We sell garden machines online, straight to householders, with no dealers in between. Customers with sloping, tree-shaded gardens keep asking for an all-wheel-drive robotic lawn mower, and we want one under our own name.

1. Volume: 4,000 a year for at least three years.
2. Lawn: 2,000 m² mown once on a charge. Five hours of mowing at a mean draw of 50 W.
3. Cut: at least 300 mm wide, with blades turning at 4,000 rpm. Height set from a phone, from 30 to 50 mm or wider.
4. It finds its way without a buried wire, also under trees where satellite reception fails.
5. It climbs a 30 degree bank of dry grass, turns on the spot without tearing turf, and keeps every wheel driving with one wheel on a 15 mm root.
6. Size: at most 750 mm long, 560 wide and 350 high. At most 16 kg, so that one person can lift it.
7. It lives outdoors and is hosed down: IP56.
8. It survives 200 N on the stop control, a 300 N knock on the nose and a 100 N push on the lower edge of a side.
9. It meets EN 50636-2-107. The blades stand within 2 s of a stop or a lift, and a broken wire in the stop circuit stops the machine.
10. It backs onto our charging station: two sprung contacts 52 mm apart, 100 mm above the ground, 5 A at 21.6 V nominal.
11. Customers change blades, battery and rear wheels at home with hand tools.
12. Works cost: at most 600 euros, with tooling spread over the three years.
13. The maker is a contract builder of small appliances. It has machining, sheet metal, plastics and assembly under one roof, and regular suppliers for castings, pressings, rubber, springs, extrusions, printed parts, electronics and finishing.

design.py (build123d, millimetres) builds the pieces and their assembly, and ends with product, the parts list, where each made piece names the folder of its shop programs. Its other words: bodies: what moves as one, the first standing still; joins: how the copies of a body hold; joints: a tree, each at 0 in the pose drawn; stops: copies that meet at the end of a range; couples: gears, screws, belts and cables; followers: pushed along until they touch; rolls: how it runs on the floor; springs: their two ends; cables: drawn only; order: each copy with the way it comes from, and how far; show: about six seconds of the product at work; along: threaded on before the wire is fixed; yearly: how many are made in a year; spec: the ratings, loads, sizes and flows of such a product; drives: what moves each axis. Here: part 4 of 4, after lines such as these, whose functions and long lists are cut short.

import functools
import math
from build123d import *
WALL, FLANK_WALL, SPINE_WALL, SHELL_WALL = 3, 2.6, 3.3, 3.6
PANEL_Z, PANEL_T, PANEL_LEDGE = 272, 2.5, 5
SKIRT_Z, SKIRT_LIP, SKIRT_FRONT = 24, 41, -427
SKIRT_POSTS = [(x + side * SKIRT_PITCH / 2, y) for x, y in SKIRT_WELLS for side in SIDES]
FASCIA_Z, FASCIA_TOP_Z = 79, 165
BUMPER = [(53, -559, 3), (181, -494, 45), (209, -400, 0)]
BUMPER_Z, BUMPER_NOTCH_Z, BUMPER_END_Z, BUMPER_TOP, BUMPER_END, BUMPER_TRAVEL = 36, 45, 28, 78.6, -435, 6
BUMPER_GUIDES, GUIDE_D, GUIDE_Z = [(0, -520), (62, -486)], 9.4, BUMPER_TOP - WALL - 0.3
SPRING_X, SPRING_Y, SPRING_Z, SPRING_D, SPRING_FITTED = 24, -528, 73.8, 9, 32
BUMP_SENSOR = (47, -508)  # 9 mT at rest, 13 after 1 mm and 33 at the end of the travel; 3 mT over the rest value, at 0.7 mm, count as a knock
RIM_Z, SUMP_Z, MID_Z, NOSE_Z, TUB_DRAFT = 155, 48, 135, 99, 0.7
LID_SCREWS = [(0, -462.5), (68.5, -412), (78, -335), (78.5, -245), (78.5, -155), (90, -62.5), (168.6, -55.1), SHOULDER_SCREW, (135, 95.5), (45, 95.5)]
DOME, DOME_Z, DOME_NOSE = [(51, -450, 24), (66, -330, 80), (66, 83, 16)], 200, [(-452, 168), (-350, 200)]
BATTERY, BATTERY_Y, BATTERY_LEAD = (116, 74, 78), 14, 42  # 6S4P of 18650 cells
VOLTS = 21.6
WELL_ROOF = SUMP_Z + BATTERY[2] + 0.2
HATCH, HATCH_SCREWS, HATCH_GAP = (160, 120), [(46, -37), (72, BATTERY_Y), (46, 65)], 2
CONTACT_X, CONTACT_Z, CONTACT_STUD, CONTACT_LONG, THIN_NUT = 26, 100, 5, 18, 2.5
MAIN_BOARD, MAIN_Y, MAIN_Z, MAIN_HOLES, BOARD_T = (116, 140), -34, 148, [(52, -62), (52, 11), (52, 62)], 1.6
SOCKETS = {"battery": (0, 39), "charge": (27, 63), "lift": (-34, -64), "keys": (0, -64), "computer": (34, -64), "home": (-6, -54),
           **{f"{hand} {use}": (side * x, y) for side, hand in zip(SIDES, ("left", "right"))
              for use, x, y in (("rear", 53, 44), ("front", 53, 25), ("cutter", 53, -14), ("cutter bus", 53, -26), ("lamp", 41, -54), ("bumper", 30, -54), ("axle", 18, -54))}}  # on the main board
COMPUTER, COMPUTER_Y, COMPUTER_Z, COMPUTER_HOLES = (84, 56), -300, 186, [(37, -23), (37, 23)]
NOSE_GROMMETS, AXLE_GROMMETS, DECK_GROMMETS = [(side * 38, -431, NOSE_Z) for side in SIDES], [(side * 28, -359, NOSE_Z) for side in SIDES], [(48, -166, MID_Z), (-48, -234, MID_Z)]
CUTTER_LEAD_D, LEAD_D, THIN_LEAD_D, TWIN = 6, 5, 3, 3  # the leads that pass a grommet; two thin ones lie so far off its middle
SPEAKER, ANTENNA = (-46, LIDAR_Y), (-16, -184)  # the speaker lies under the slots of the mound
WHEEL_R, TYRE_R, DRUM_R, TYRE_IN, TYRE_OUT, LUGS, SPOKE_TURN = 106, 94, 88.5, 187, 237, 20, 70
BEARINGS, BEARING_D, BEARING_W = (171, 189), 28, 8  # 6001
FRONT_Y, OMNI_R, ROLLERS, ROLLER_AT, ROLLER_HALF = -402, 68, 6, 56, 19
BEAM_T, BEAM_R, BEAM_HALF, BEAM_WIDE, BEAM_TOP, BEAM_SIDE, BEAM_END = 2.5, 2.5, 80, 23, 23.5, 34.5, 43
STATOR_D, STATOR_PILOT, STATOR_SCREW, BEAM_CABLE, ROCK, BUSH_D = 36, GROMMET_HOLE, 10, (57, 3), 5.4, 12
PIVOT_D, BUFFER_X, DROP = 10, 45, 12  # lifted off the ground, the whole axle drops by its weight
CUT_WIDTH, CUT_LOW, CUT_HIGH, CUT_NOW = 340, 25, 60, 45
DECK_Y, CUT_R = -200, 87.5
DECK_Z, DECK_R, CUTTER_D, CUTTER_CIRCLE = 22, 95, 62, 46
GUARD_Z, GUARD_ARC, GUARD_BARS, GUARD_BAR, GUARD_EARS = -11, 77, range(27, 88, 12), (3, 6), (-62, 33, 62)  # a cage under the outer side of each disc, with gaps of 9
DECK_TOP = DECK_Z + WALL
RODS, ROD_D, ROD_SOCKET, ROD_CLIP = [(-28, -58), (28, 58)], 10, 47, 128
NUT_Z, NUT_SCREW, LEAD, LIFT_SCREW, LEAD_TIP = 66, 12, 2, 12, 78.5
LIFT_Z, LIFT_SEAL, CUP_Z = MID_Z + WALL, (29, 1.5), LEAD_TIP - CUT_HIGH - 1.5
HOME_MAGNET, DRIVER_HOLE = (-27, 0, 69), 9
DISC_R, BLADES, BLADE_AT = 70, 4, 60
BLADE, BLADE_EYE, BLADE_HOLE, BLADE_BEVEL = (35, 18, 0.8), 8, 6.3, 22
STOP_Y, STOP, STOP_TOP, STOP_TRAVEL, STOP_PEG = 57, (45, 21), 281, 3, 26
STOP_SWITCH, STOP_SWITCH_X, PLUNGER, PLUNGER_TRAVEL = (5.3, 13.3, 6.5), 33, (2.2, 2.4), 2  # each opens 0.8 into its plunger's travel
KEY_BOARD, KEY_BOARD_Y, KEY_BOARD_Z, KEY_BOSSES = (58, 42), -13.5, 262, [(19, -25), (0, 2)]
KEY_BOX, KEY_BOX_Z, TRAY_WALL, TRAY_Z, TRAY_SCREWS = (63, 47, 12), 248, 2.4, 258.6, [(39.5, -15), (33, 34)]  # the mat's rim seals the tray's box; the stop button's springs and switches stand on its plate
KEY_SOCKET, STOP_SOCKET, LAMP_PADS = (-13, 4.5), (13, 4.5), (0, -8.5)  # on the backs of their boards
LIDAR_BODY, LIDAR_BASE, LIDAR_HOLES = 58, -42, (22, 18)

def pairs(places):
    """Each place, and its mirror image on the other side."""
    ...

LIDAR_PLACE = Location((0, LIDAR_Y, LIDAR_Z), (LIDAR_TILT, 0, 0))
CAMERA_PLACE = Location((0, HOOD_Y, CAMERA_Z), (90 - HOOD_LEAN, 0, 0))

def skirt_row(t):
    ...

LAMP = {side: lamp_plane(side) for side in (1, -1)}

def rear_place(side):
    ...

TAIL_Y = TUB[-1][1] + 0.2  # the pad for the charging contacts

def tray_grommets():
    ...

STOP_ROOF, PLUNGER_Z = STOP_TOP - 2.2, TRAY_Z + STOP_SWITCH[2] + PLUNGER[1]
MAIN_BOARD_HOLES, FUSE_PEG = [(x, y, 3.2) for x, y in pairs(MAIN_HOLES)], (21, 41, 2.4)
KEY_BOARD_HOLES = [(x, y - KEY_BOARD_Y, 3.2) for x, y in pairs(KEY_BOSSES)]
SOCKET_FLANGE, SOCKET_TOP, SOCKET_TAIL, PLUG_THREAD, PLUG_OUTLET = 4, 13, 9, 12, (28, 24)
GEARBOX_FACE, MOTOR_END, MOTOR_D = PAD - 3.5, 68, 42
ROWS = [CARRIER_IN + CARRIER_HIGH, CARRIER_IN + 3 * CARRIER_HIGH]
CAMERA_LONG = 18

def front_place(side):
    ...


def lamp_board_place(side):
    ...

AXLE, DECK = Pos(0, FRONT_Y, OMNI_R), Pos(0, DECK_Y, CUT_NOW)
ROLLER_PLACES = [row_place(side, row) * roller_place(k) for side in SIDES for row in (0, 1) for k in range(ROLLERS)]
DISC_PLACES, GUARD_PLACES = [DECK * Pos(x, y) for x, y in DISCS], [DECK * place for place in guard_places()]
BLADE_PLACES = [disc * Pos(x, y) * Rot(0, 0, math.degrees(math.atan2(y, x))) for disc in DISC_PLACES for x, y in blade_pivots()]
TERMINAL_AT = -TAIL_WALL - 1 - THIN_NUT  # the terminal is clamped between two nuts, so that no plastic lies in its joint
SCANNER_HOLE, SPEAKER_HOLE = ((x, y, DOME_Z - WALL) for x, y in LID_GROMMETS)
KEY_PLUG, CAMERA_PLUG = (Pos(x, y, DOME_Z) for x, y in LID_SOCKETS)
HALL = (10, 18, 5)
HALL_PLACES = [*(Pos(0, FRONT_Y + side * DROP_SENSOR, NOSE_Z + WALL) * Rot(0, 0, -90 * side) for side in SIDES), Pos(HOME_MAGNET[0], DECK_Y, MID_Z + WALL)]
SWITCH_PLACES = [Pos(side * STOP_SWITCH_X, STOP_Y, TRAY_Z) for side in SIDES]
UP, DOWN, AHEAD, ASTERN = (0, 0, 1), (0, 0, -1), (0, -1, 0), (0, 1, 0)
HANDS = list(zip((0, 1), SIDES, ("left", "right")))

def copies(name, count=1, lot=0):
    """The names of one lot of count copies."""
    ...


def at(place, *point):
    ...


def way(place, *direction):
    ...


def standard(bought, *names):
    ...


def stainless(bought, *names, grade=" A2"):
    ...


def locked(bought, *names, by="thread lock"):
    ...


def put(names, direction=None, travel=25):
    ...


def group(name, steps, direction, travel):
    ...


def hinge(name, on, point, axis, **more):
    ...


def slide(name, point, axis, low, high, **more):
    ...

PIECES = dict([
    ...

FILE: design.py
    *locked("ISO7380 M4x10", "Stator screw", "Blade motor screw", "Disc screw", "Spindle screw"), *locked("ISO7380 M3x6", "Scanner screw"), *locked("ISO7380 M3x8", "Lift nut screw"),
    *locked("ISO7380 M3x8", "Lift motor screw", by="nylon patch"),  # they pass through the tub, which liquid thread lock would crack
    *locked("ISO7380 M5x12", "Rod screw"), *locked("ISO7380 M6x16", "Wheel screw"), *locked("ISO4762 M4x55", "Carrier screw"), *stainless("ISO7040 M5", "Contact nut", grade=""),
    *stainless("ISO7089 M5", "Contact washer", grade=""), ("Stud nut", {"bought": "ISO4035 M5", "material": "brass C360", "finish": "nickel"}),
    *standard("BEARING 6001", "Bearing outer ring", "Bearing inner ring"),  # the greased and sealed kind, 2RS
    *stainless("DIN6799 8", "Pivot clip", "Rod clip", grade=""), *standard("ORING 68x2", "Housing O-ring"), *standard("ORING 29x1.5", "Lift motor O-ring"),
    *stainless("ISO2338 4x50", "Roller pin", grade=""), *standard("INSERT M4x6", "Blade insert"), *standard("FOOT 10x3", "Axle buffer"),
    *standard("MAGNET 10x5", "Axle magnet"), *standard("MAGNET 6x3", "Bumper magnet"),
])


def lot(k, **counts):
    """Lot k of several pieces, whose names are written with underscores."""
    return [copy for name, count in counts.items() for copy in copies(name.replace("_", " "), count, k)]


BODIES = {
    "chassis": ["Tub-1"],
    **{f"{hand} rear wheel": lot(k, Gearmotor_output=1, Bearing_inner_ring=2, Wheel_shaft=1, Circlip=1, Wheel_rim=1, Tyre=1, Hub_cap=1, Wheel_cover=1, Wheel_cover_screw=4,
                                 Wheel_washer=1, Wheel_screw=1, Centre_cap=1) for k, _, hand in HANDS},
    "axle drop": lot(0, Axle_shoe=2, Pivot_pin=1, Pivot_clip=1),
    "front axle": lot(0, Axle_beam=1, Axle_bush=2, Axle_grommet=2, Axle_magnet=2, Hub_motor_stator=2, Stator_screw=8),
    **{f"{hand} front wheel": lot(k, Hub_motor_rotor=1, Roller_carrier=4, Carrier_screw=4) for k, _, hand in HANDS},
    **{f"roller {k + 1}": lot(k, Roller=1, Roller_pin=1) for k in range(len(ROLLER_PLACES))},
    "deck": lot(0, Deck=1, Lift_nut=1, Lift_nut_screw=2, Deck_magnet=1, Deck_magnet_screw=1, Guide_rod=2, Rod_screw=2, Rod_clip=2, Blade_motor=2, Blade_motor_screw=8,
                Blade_guard=2, Guard_screw=2 * len(GUARD_EARS)),
    "lead screw": ["Lead screw-1"],
    **{f"{hand} disc": lot(k, Blade_spindle=1, Disc_hub=1, Cutting_disc=1, Disc_screw=3, Spindle_washer=1, Spindle_screw=1, Blade_insert=BLADES, Blade_screw=BLADES) for k, _, hand in HANDS},
    **{f"blade {k + 1}": lot(k, Blade=1) for k in range(len(BLADE_PLACES))},
    "bumper": lot(0, Bumper=1, Bumper_magnet=2),
    "stop button": ["Stop button-1"],
    **{f"{hand} plunger": lot(k, Switch_plunger=1) for k, _, hand in HANDS},
}


def joined(how, firsts, seconds):
    """Each of the first copies joined to its share of the second."""
    return [[a, seconds[k * len(seconds) // len(firsts)], how] for k, a in enumerate(firsts)]


JOINS = [
    *joined("press", copies("Bearing outer ring", 4), copies("Drive housing", 2)), *joined("press", copies("Bearing inner ring", 4), copies("Wheel shaft", 2)),
    *joined("press", copies("Shaft seal", 2), copies("Drive housing", 2)), *joined("snap", copies("Circlip", 2), copies("Wheel shaft", 2)),
    *joined("snap", copies("Centre cap", 2), copies("Hub cap", 2)), *joined("press", copies("Axle bush", 2), ["Axle beam-1"]), *joined("press", copies("Axle shoe", 2), ["Pivot pin-1"]),
    *joined("press", ["Upper guide bush-1", *copies("Twin grommet", 2)], ["Tub-1"]), ["Twin grommet-3", "Key tray-1", "press"],
    *joined("snap", [*copies("Lower guide bush", 2), "Battery socket-1"], ["Tub-1"]),
    *joined("press", copies("Rod boot", 2), ["Tub-1"]),  # stretched over the tower's mouth
    *joined("overmould", copies("Roller", 24), copies("Roller pin", 24)),
    *joined("press", copies("Blade insert", 8), copies("Cutting disc", 2)),  # knurled, and melted in with a hot tip
    *joined("glue", [*copies("Axle buffer", 2), *copies("Hall switch", 3)], ["Tub-1"]), *joined("glue", copies("Bumper sensor", 2), ["Fascia-1"]),
    *joined("glue", copies("Axle magnet", 2), ["Axle beam-1"]), *joined("snap", copies("Stop switch", 2), ["Key tray-1"]),
    *joined("press", copies("Bumper magnet", 2), ["Bumper-1"]),  # a light press for fitting; in use the fascia's floor shuts them in
    *joined("glue", ["Speaker-1", "Antenna-1"], ["Lid-1"]), ["Vent-1", "Lid-1", "snap"], ["Hatch gasket-1", "Battery hatch-1", "glue"], *joined("glue", ["Scanner collar-1", "Key panel-1"], ["Spine-1"]),
    *(join for hand in ("Left", "Right") for join in ([f"{hand} reflector-1", f"{hand} skirt-1", "glue"], [f"{hand} chevron-1", f"{hand} lamp housing-1", "glue"], [f"{hand} lamp strip-1", "Fascia-1", "glue"])),
]

JOINTS = [
    *(hinge(f"{hand} rear wheel", "chassis", at(rear_place(side), 0, 0, BEARINGS[1]), (1, 0, 0)) for _, side, hand in HANDS),
    slide("axle drop", at(AXLE, 0, 0, 0), DOWN, 0, DROP, holds_by="load", lifted=True),
    hinge("front axle", "axle drop", at(AXLE, 0, 0, 0), ASTERN, range=[-ROCK, ROCK], holds_by="load", lifted=True),  # uneven ground rocks it, with all four wheels down
    *(hinge(f"{hand} front wheel", "front axle", at(front_place(side), 0, 0, ROWS[0]), (1, 0, 0)) for _, side, hand in HANDS),
    *(hinge(f"roller {k + 1}", HANDS[k // (2 * ROLLERS)][2] + " front wheel", at(place, 0, 0, 0), way(place, *UP)) for k, place in enumerate(ROLLER_PLACES)),
    slide("deck", (0, DECK_Y, MID_Z), UP, CUT_LOW - CUT_NOW, CUT_HIGH - CUT_NOW), hinge("lead screw", "chassis", (0, DECK_Y, LIFT_Z), UP),
    *(hinge(f"{hand} disc", "deck", at(DISC_PLACES[k], 0, 0, DECK_TOP), UP) for k, _, hand in HANDS),
    *(hinge(f"blade {k + 1}", HANDS[k // BLADES][2] + " disc", at(place, 0, 0, BLADE[2] / 2), UP) for k, place in enumerate(BLADE_PLACES)),
    slide("bumper", (*BUMPER_GUIDES[0], BUMPER_TOP), ASTERN, 0, BUMPER_TRAVEL),  # knocked on one corner it swings about the other side's post
    slide("stop button", (0, STOP_Y, PANEL_Z), DOWN, 0, STOP_TRAVEL),
    *(slide(f"{hand} plunger", at(SWITCH_PLACES[k], 0, 0, STOP_SWITCH[2]), DOWN, 0, PLUNGER_TRAVEL) for k, _, hand in HANDS),
]


def rear_drive(k, side, hand):
    out, inward = (side, 0, 0), (-side, 0, 0)
    bearings = [[f"Bearing {part} ring-{2 * k + n}" for part in ("outer", "inner")] for n in (1, 2)]
    # No press passes through the balls: the outer bearing goes onto the shaft by its inner ring and into the housing by its outer, the inner one under a flat drift on both
    spindle = group(f"{hand} shaft", [put(lot(k, Wheel_shaft=1)), put(bearings[1], inward, 50)], out, 60)
    return [*group(f"{hand} drive", [put(lot(k, Drive_housing=1)), *spindle, put(bearings[0], inward, 30), put(lot(k, Shaft_seal=1), out, 40),
                                     put(lot(k, Circlip=1), inward), put(lot(k, Rear_gearmotor=1, Gearmotor_output=1), inward), put(lot(k, Gearmotor_screw=4), inward),
                                     put(copies("Housing O-ring", 1, k), inward, 110)], out, 120), put(lot(k, Housing_screw=4), out)]


def rear_wheel(k, side, hand):
    out = (side, 0, 0)
    return [*group(f"{hand} wheel", [put(lot(k, Wheel_rim=1)), put(lot(k, Tyre=1), out, 60), put(lot(k, Hub_cap=1), out), put(lot(k, Wheel_cover=1), out), put(lot(k, Wheel_cover_screw=4), (-side, 0, 0), 50)], out, 70),
            put(lot(k, Wheel_washer=1), out), put(lot(k, Wheel_screw=1), out, 40), put(lot(k, Centre_cap=1), out)]

def front_wheel(k, side):
    out = (side, 0, 0)
    steps = [put(lot(k, Hub_motor_stator=1, Hub_motor_rotor=1), out), put(lot(k, Stator_screw=4), (-side, 0, 0), 14)]
    for row in (2 * k, 2 * k + 1):
        inner, outer = copies("Roller carrier", 2, row)
        rollers = range(row * ROLLERS, (row + 1) * ROLLERS)
        # The rubber is moulded round its pin, not pushed on
        steps += [{"group": f"roller {n + 1}", "steps": [put(lot(n, Roller_pin=1)), put(lot(n, Roller=1), way(ROLLER_PLACES[n], *UP), 50)]} for n in rollers]
        steps += [put([inner], out, 70), put([f"@roller {n + 1}" for n in rollers], out, 60), put([outer], out, 60)]
    return [*steps, put(lot(k, Carrier_screw=4), out, 60)]


def lamp(k, side, hand):
    out, inward, hand = way(LAMP[side].location, *UP), way(LAMP[side].location, *DOWN), hand.title()
    return [put([f"{hand} lamp housing-1"], out, 50), put([f"{hand} chevron-1"], out, 50), put([f"{hand} lamp strip-1"], out), put(lot(k, Lamp_board=1), inward, 10), put(lot(k, Lamp_screw=2), inward, 14)]


def cutter(k, hand):
    return [*group(f"{hand} cutter", [put(lot(k, Cutting_disc=1)), put(lot(k, Blade_insert=BLADES), DOWN), put(lot(k, Disc_hub=1), UP), put(lot(k, Disc_screw=3), DOWN)], DOWN, 40),
            put(lot(k, Spindle_washer=1), DOWN), put(lot(k, Spindle_screw=1), DOWN), put(lot(k, Blade=BLADES), DOWN), put(lot(k, Blade_screw=BLADES), DOWN),
            put(lot(k, Blade_guard=1), DOWN), put(lot(k, Guard_screw=len(GUARD_EARS)), DOWN)]


SCANNER_UP = way(LIDAR_PLACE, *UP)
ORDER = [
    put(["Tub-1"]), put(copies("Hall switch", 3), UP, 70), put(copies("Axle buffer", 2), DOWN),
    put(copies("Lower guide bush", 2), DOWN), put(copies("Upper guide bush", 2), UP), put(["Battery socket-1"], DOWN, 95),
    put(copies("Contact seal", 2), ASTERN), put(copies("Charging contact", 2), ASTERN), *(put(copies(name, 2), AHEAD, 14) for name in ("Contact washer", "Stud nut", "Ring terminal", "Contact nut")),
    *(step for hand in HANDS for step in rear_drive(*hand)),
    *({"put": lot(k, Axle_shoe=1), "path": [[0, 6 * side, 0], [0, 0, -70]]} for k, side, _ in HANDS),
    *group("front axle", [put(["Axle beam-1"]), put(["Axle bush-1"], AHEAD), put(["Axle bush-2"], ASTERN), put(copies("Axle magnet", 2), UP),
                          *(step for k, side, _ in HANDS for step in front_wheel(k, side)), put(copies("Axle grommet", 2), ASTERN)], DOWN, 100),
    put(["Pivot pin-1"], AHEAD, 75), put(["Pivot clip-1"], DOWN, 35),
    put(["Lift motor O-ring-1"], UP), put(["Lift gearmotor-1", "Lead screw-1"], UP, 90), put(copies("Lift motor screw", 2), DOWN),
    put(["Lift nut-1"], DOWN, 45),  # it is spun up the screw by hand, and the deck is then pushed up to it
    put(["Left flank-1"], (1, 0, 0), 60), put(["Right flank-1"], (-1, 0, 0), 60), *(put(copies("Flank screw", 6)[k::2], (-side, 0, 0), 20) for k, side, _ in HANDS),
    *group("deck", [put(["Deck-1"]), *(put(lot(k, Blade_motor=1, Blade_spindle=1), UP, 40) for k in (0, 1)), put(copies("Blade motor screw", 8), DOWN), put(copies("Guide rod", 2), UP, 30),
                    put(copies("Rod screw", 2), DOWN), put(["Deck magnet-1"], UP), put(["Deck magnet screw-1"], UP)], DOWN, 130),
    put(copies("Lift nut screw", 2), DOWN, 60), *(put([f"Rod clip-{k + 1}"], (math.copysign(1, -x), 0, 0), 16) for k, (x, _) in enumerate(RODS)), put(copies("Rod boot", 2), UP, 50),
    *group("fascia", [put(["Fascia-1"]), put(copies("Bumper sensor", 2), UP, 60), *(step for hand in HANDS for step in lamp(*hand))], AHEAD, 90), put(copies("Fascia screw", 2), DOWN, 60),
    # The leads of motors, lamps and bumper sensors are fed in plug first, sealed, and plugged into the main board while the tub is open
    put([*copies("Grommet", 2), *copies("Large grommet", 2), *copies("Twin grommet", 2)], UP, 70), put(["Main board-1"], UP), put(copies("Main board screw", len(MAIN_BOARD_HOLES)), UP), put(["Lid seal-1"], UP),
    *group("lid", [put(["Lid-1"]), put(["Vent-1", "Speaker-1", *copies("Lid socket", 2)], UP), put(copies("Socket nut", 2), DOWN, 45), put(["Antenna-1"], DOWN, 45),
                   put(["Computer-1"], DOWN, 40), put(copies("Computer screw", 4), DOWN, 40),
                   *group("scanner", [put(["Scanner bracket-1"]), put(["LiDAR scanner-1"], SCANNER_UP), put(copies("Scanner screw", 4), way(LIDAR_PLACE, *DOWN))], UP, 30),
                   put(copies("Bracket screw", 4), UP), put(["Grommet-3", "Small grommet-1"], UP)], UP, 60),
    put(copies("Lid screw", len(pairs(LID_SCREWS))), UP),
    put(["Battery-1"], DOWN, 85), *group("hatch", [put(["Battery hatch-1"]), put(["Hatch gasket-1"], UP)], DOWN, 25), put(copies("Hatch screw", len(pairs(HATCH_SCREWS))), DOWN),
    *(step for hand in HANDS for step in rear_wheel(*hand)),
    *(step for hand in ("Left", "Right") for step in group(hand.lower() + " skirt", [put([hand + " skirt-1"]), put([hand + " reflector-1"], UP)], DOWN, 120)),
    put(copies("Skirt screw", len(pairs(SKIRT_POSTS))), DOWN, 70),
    put(copies("Angled plug", 2), UP),  # keys and camera are plugged in from outside the shut lid; their leads reach while the top is held 200 above it
    *group("top", [put(["Spine-1"]), {"put": ["Camera-1"], "path": [way(CAMERA_PLACE, 0, 0, -8), [0, 0, -90]]}, put(["Lens ring-1"], way(CAMERA_PLACE, *UP), 10),
                   *group("controls", [put(["Key panel-1"]), put(["Key mat-1"], DOWN), put(["Stop button-1"], DOWN), put(copies("Stop spring", 2), DOWN, 30),
                                       *group("tray", [put(["Key tray-1"]), *(put(lot(k, Stop_switch=1, Switch_plunger=1), UP) for k in (0, 1)), put(["Grommet-4", "Twin grommet-3"], UP, 30),
                                                       put(["Key board-1"], UP), put(copies("Key board screw", len(KEY_BOARD_HOLES)), UP)], DOWN, 30),
                                       put(copies("Key tray screw", 4), DOWN)], UP, 40),
                   put(["Shell-1"], UP, 200), put(copies("Wing screw", 2), DOWN, 60)], UP, 200),
    put(copies("Shell screw", 6), DOWN, 130), put(copies("Nose screw", 2), DOWN, 60), put(["Scanner collar-1"], SCANNER_UP, 40),  # the collar is centred on the scanner as it is glued
    *group("bumper", [put(["Bumper-1"]), put(copies("Bumper magnet", 2), UP), put(copies("Bumper spring", 2), UP)], DOWN, 60), put(copies("Bumper washer", 3), DOWN), put(copies("Bumper screw", 3), DOWN),
    *(step for k, _, hand in HANDS for step in cutter(k, hand)),
]


def cable(d, *stops):
    """A lead through stops (point, direction, body). Unless they say more, it lies in the chassis and heads from the stop before to the one after."""
    stops = [stop if isinstance(stop[0], (tuple, list)) else (stop,) for stop in stops]
    through = []
    for k, (point, *more) in enumerate(stops):
        heading = Vector(more[0]) if more else (Vector(point) - Vector(stops[k - 1][0])).normalized() + (Vector(stops[k + 1][0]) - Vector(point)).normalized()
        through.append([more[1] if len(more) > 1 else "chassis", [round(v, 2) for v in point], [round(v, 3) for v in heading.normalized()]])
    return {"d": d, "finish": "black rubber", "through": through}


def plug(socket, rise=10, aside=0):
    """The first stops of a lead, straight up out of its socket on the main board."""
    x, y = SOCKETS[socket]
    return [((x + aside, MAIN_Y + y, MAIN_Z + BOARD_T + z), UP) for z in (0, rise)]


def loom(socket, side, crest, x, z, end):
    """Out of a socket, over the crest, and forward along the tub's side at x and z."""
    sx, sy = SOCKETS[socket]
    return [*plug(socket), ((sx, MAIN_Y + sy - crest, MAIN_Z + BOARD_T + 10 + crest), AHEAD), ((side * x, -150, z), AHEAD), ((side * x, end, z), AHEAD)]


def through_grommet(x, y, z, aside=0):
    return [((x + aside, y, z + WALL + 3), DOWN), ((x + aside, y, z - 3), DOWN)]


def side_leads(k, side, hand):
    def on(x, y, z):
        return side * x, y, z

    def by_motor(x, y, z):
        """A place near this side's blade motor; the two sides are alike, half a turn apart."""
        return at(DISC_PLACES[k] * Rot(0, 0, 180 * k), x, y, z)

    nose, axle, floor, (beam_x, beam_z) = NOSE_GROMMETS[k], AXLE_GROMMETS[k], DECK_GROMMETS[k], BEAM_CABLE
    pads, drop, pod = lamp_board_place(side) * Pos(*LAMP_PADS), HALL_PLACES[k], tray_grommets()[1]
    cutter_x, cutter_y = SOCKETS[f"{hand} cutter"]
    crest = on(abs(cutter_x) - 4, MAIN_Y + cutter_y - 22, 187)
    return [
        cable(3, (on(CONTACT_X, TAIL_Y + TERMINAL_AT - 2.3, CONTACT_Z + 16), UP), (on(CONTACT_X, 72, 150), UP), (27 + side * 2 - 12 * (1 - side), 56, 178 - side * 4),
              *((point, DOWN) for point, _ in plug("charge", 10, 2 * side)[::-1])),
        cable(4, ((side * 3.6, BATTERY_LEAD, WELL_ROOF + WALL + 6), UP), ((side * 3.6, BATTERY_LEAD, 168), UP), ((side * 3.6, 23.5, 186.5), AHEAD),
              *((point, DOWN) for point, _ in plug("battery", 18, side * 3.6)[::-1])),
        cable(LEAD_D, *plug(f"{hand} rear"), (on(52, 28, 178), ASTERN), (on(52, 46, 158), DOWN), on(62, 56, 138), on(80, 58, 118), (on(86, 38, WHEEL_R), AHEAD), (on(86, MOTOR_D / 2, WHEEL_R), AHEAD)),
        cable(LEAD_D, *loom(f"{hand} front", side, 26, 58, 166, -310), on(42, -348, 154), ((*axle[:2], 124), DOWN), *through_grommet(*axle), (on(31, -351, 74), (side * 0.4, 0.6, -0.7)), (on(47, -341, 64), (side, 0, 0)), (on(59, -357, 67), (0, -1, 0.2)),
              (on(beam_x, FRONT_Y + BEAM_WIDE + 3, OMNI_R + beam_z), AHEAD, "front axle"), (on(beam_x, FRONT_Y + BEAM_WIDE - 4, OMNI_R + beam_z), AHEAD, "front axle"),
              (on(BEAM_HALF - BEAM_T, FRONT_Y, OMNI_R), (side, 0, 0), "front axle")),
        cable(CUTTER_LEAD_D, *plug(f"{hand} cutter", 16), (crest, AHEAD), ((floor[0], floor[1] + 28, 184), AHEAD), ((*floor[:2], 156), DOWN), *through_grommet(*floor), (by_motor(-30, 79, 64), (side * 0.4, side * 0.7, -0.6)), (by_motor(-11, 91, 55), (side, 0, 0)), (by_motor(5, 70, 55), (-side * 0.1, -side, 0)),
              *((by_motor(0, CUTTER_D / 2 + gap, 58), (0, -side, 0), "deck") for gap in (8, 0))),
        cable(2.5, *plug(f"{hand} cutter bus"), (on(abs(cutter_x) - 3, MAIN_Y + cutter_y - 6, 166), (-side * 0.4, 1, 0)), *((point, DOWN) for point, _ in plug(f"{hand} cutter", 10, -side * 5)[::-1])),  # logic supply and CAN leave the cutter lead behind its plug
        cable(THIN_LEAD_D, *loom(f"{hand} lamp", side, 14, 59, 156, -320), on(48, -400, 146), on(42, -430, 124), *through_grommet(*nose, side * TWIN), (on(52, -444, 86), (side, -0.6, 0)), on(72, -460, 100), on(100, -474, 112),
              (at(pads, 0, 0, -1.5), way(pads, side, 0, 0))),
        cable(THIN_LEAD_D, *loom(f"{hand} bumper", side, 12, 60, 150, -320), on(43, -400, 142), on(37, -430, 122), *through_grommet(*nose, -side * TWIN), (on(46, -446, 88), (side * 0.5, -1, 0.3)), (on(50, -467, 97), AHEAD),
              (on(BUMP_SENSOR[0], BUMP_SENSOR[1] + BUMPER_TRAVEL + HALL[1] / 2, FASCIA_Z + WALL + 2.5), AHEAD)),
        cable(2.5, *loom(f"{hand} axle", side, 10, 61, 144, -325), on(48, -352, 142), on(42, -372, 116), (at(drop, 0, HALL[1] / 2, 2.5), way(drop, *AHEAD))),
        cable(THIN_LEAD_D, (at(SWITCH_PLACES[k], side * STOP_SWITCH[0] / 2, 0, 3), (side, 0, 0)), (on(43, STOP_Y - 4, 252), DOWN), on(30, 30, 236), ((pod[0] + side * TWIN, pod[1] + 12, 232), AHEAD),
              *((point, UP) for point, _ in through_grommet(*pod, side * TWIN)[::-1]), ((pod[0] + side * TWIN, pod[1], KEY_BOARD_Z), UP)),
    ]


def to_computer(x):
    return (x, COMPUTER_Y + 24, COMPUTER_Z - 5), AHEAD


def from_plug(place):
    return at(place, 0, *PLUG_OUTLET), ASTERN


def from_socket(place):
    return at(place, 0, 0, -SOCKET_TAIL), DOWN


CABLES = [
    *(lead for hand in HANDS for lead in side_leads(*hand)),
    cable(3.5, *plug("lift", 24), ((-26, -112, 186), (0.5, -1, 0)), (-12, -136, 180), ((0, -160, 176), AHEAD), ((0, DECK_Y + 14, 176), AHEAD)),
    cable(2.5, *plug("home"), ((-10, -102, 172), AHEAD), (-22, -150, 152), ((HOME_MAGNET[0], DECK_Y + HALL[1] / 2, LIFT_Z + 2.5), AHEAD)),
    # The lid's two leads to the main board have loops, so that they are plugged with the lid held open
    cable(4, *plug("computer"), ((30, -80, 178), ASTERN), ((14, -56, 180), (-1, 0, 0)), ((2, -84, 182), AHEAD), ((8, -150, 186), AHEAD), (24, -200, 182), (24, -232, 180), to_computer(10)),
    cable(4, from_socket(KEY_PLUG), ((-38, -122, 176), ASTERN), ((-38, -70, 180), ASTERN), ((-20, -48, 180), (1, 0, 0)), ((-4, -78, 176), AHEAD), *((point, DOWN) for point, _ in plug("keys")[::-1])),
    cable(LEAD_D, from_plug(KEY_PLUG), (-20, -70, 216), (30, -20, 206), ((44, 24, 204), ASTERN), ((14, 58, 204), (-1, 0, 0)), ((-13, 28, 208), AHEAD),
          *((point, UP) for point, _ in through_grommet(*tray_grommets()[0])[::-1]), ((*tray_grommets()[0][:2], KEY_BOARD_Z), UP)),
    cable(LEAD_D, (at(LIDAR_PLACE, 0, LIDAR_BODY / 2, -31), way(LIDAR_PLACE, *ASTERN)), (8, -222, 240), (36, -212, 226), *through_grommet(*SCANNER_HOLE), ((46, -233, 177), AHEAD), to_computer(24)),
    cable(THIN_LEAD_D, (at(CAMERA_PLACE, 0, 0, -SPINE_WALL - CAMERA_LONG), way(CAMERA_PLACE, *DOWN)), (12, -376, 208), ((42, -330, 204), ASTERN), ((40, -250, 203), ASTERN), (14, -206, 203), (4, -150, 206),
          ((26, -124, 218), (1, 0, 0)), (from_plug(CAMERA_PLUG)[0], AHEAD)),
    cable(THIN_LEAD_D, from_socket(CAMERA_PLUG), ((40, -194, 172), AHEAD), (30, -236, 172), to_computer(17)),
    cable(THIN_LEAD_D, ((SPEAKER[0], SPEAKER[1] + 12, DOME_Z + 2), ASTERN), ((SPEAKER[0], -236, 217), ASTERN), *through_grommet(*SPEAKER_HOLE), ((-47, -238, 179), AHEAD), ((-48, -280, 179), AHEAD),
          ((-31, COMPUTER_Y, COMPUTER_Z - 5), (1, 0, 0))),
    cable(1.5, ((ANTENNA[0], ANTENNA[1] - 30, DOME_Z - WALL - 1.5), AHEAD), (-10, -238, 186), to_computer(-6)),
]

product = {
    "name": "RoboBooster robotic lawn mower",
    "yearly": 4000,
    "pieces": PIECES,
    "bodies": BODIES,
    "joins": JOINS,
    "joints": JOINTS,
    "stops": [*({"joint": "axle drop", "at": end, "between": ["Axle shoe-1", "Tub-1"]} for end in (0, DROP)),
              {"joint": "front axle", "at": -ROCK, "between": ["Axle beam-1", "Axle buffer-1"]}, {"joint": "front axle", "at": ROCK, "between": ["Axle beam-1", "Axle buffer-2"]},
              {"joint": "deck", "at": CUT_LOW - CUT_NOW, "between": ["Rod clip-1", "Upper guide bush-1"]}, {"joint": "deck", "at": CUT_HIGH - CUT_NOW, "between": ["Deck-1", "Lower guide bush-1"]},
              {"joint": "bumper", "at": 0, "between": ["Bumper-1", "Fascia-1"]}, {"joint": "bumper", "at": BUMPER_TRAVEL, "between": ["Bumper-1", "Fascia-1"]},
              {"joint": "stop button", "at": 0, "between": ["Stop button-1", "Key panel-1"]}, {"joint": "stop button", "at": STOP_TRAVEL, "between": ["Stop button-1", "Spine-1"]}],
    "couples": [{"follows": "lead screw", "drive": "deck", "ratio": -360 / LEAD, "between": ["Lead screw-1", "Lift nut-1"]}],  # the motor turns the screw, and the deck follows it
    "followers": [{"joint": f"{hand} plunger", "between": [f"Switch plunger-{k + 1}", "Stop button-1"], "toward": -1} for k, _, hand in HANDS],
    "springs": [*({"copy": f"Bumper spring-{k + 1}", "from": ["bumper", [side * SPRING_X, SPRING_Y, SPRING_Z]], "to": ["chassis", [side * SPRING_X, SPRING_Y + SPRING_FITTED, SPRING_Z]]} for k, side, _ in HANDS),
                *({"copy": f"Stop spring-{k + 1}", "from": ["chassis", [side * STOP_PEG, STOP_Y, TRAY_Z]], "to": ["stop button", [side * STOP_PEG, STOP_Y, STOP_ROOF]]} for k, side, _ in HANDS)],
    "drives": [*({"joint": f"{hand} rear wheel", "by": lot(k, Rear_gearmotor=1, Gearmotor_output=1), "rated": 3, "peak": 6, "speed": 288} for k, _, hand in HANDS),
               *({"joint": f"{hand} front wheel", "by": lot(k, Hub_motor_stator=1, Hub_motor_rotor=1), "rated": 1.5, "peak": 3, "speed": 450} for k, _, hand in HANDS),
               *({"joint": f"{hand} disc", "by": lot(k, Blade_motor=1, Blade_spindle=1), "rated": 0.26, "peak": 0.5, "speed": 24000} for k, _, hand in HANDS),
               {"joint": "deck", "by": ["Lift gearmotor-1", "Lead screw-1"], "rated": 80, "peak": 160, "speed": 4}],
    "rolls": {"along": list(AHEAD), "wheels": [*([f"{hand} rear wheel", f"Tyre-{k + 1}"] for k, _, hand in HANDS), *([f"{hand} front wheel", *copies("Roller", 2 * ROLLERS, k)] for k, _, hand in HANDS)]},
    # Supply rails
    #   Battery, 21.6 V (18 to 25.2), 32 A peak (38 when nearly flat): pack -> 45 A blind-mating socket -> two 6 mm2 cores -> main board, through a 40 A fuse. The dock charges it with 5 A through the two contacts and a diode.
    #   Drive rail, 21.6 V, 31 A peak: from the battery rail through four cut-off MOSFETs. They conduct only while both stop switches are shut and the controller allows it, so a broken wire stops the mower too.
    #   The button springs back; the controller keeps the rail off until a key starts the mower again.
    #   Switched rail, 21.6 V, 1.2 A: through a latch that the power key or the dock sets and the controller holds. Switched off, or with a flat pack, nothing but the latch is fed.
    #   From it: the computer (2 A fuse); the logic of the six motor drivers (1 A fuse); 5 V, 1 A, for the lamps (resettable fuse); 3.3 V, 0.3 A, for controller, keys, stop switches and sensors.
    # Loads and inputs
    #   Rear gearmotors, 2.3 A peak each: drive rail (3 A fuse), logic supply and CAN by the rear leads; driver and Hall encoder in the motor.
    #   Hub motors, 1.6 A peak each: the same by the front leads, through the floor and the axle beam, with a loop for its drop.
    #   Blade motors, 5.9 A rated and 11.3 A peak each: drive rail (15 A fuse, XT30 plug), logic supply and CAN by the cutter leads, with a loop for the deck's travel.
    #   The logic supply stays on when the drive rail is cut, and each driver then shorts its phases: the discs stand within 2 s, and on a bank of 30 degrees the mower creeps at under 20 mm/s.
    #   Lift gearmotor, 0.5 A peak: current-limited H-bridge on the drive rail and encoder input, by the lift lead. Its screw locks itself.
    #   Computer, 0.7 A with scanner, camera, speaker and antenna: switched rail and serial line by the computer lead; each of those has its own lead to the computer, the camera's by a socket in the lid.
    #   Two stop switches, three keys: sealed key board, by the key lead and a socket in the lid. Either end of the button opens a switch. Lamps: transistor on 5 V, one lead each.
    #   Hall switches: controller inputs, one lead each. Two are on only while the front axle carries the mower; one finds the deck's top. The bumper's two linear sensors go to analogue inputs.
    #   A dropped axle, a knock, or a tilt of the main board's own accelerometer makes the controller cut the drive rail, without the computer.
    #   Driven up a bank of over 30 degrees, the axle may sink with its wheels still down. The cut comes at once there too, and the mower halts.
    "cables": CABLES,
    "order": ORDER,
    "show": [{"light": True, "seconds": 0.4}, {"move": {"deck": CUT_HIGH - CUT_NOW}, "seconds": 0.6}, {"move": {"deck": CUT_LOW - CUT_NOW, "left disc": -720, "right disc": -720}, "seconds": 1},
             {"move": {"roll": 700, "left disc": -3600, "right disc": -3600}, "seconds": 2.2, "steady": True}, {"move": {"bumper": BUMPER_TRAVEL}, "seconds": 0.3},
             {"move": {"roll": 400, "bumper": 0, "deck": 0, "left disc": -4320, "right disc": -4320}, "seconds": 1.2}, {"move": {"stop button": STOP_TRAVEL}, "seconds": 0.3}, {"move": {"stop button": 0}, "seconds": 0.3}],
    "spec": {"size": [502, 665, 298], "grams": 14000, "volts": VOLTS, "watts": 50, "ip": 56, "run_hours": 5, "use": "outdoor", "rpm": 4000,
             "loads": [{"on": "Stop button-1", "newtons": 200, "way": list(DOWN), "at": [0, STOP_Y, STOP_TOP]},
                       {"on": "Bumper-1", "newtons": 300, "way": list(ASTERN), "at": [0, BUMPER[0][1], SPRING_Z]},
                       {"on": "Left skirt-1", "newtons": 100, "way": [-1, 0, 0], "at": [skirt_row(0.75)[1], skirt_row(0.75)[0], SKIRT_LIP - 5]},
                       *({"joint": f"{hand} rear wheel", "newton_metres": 6} for _, _, hand in HANDS)]},
}
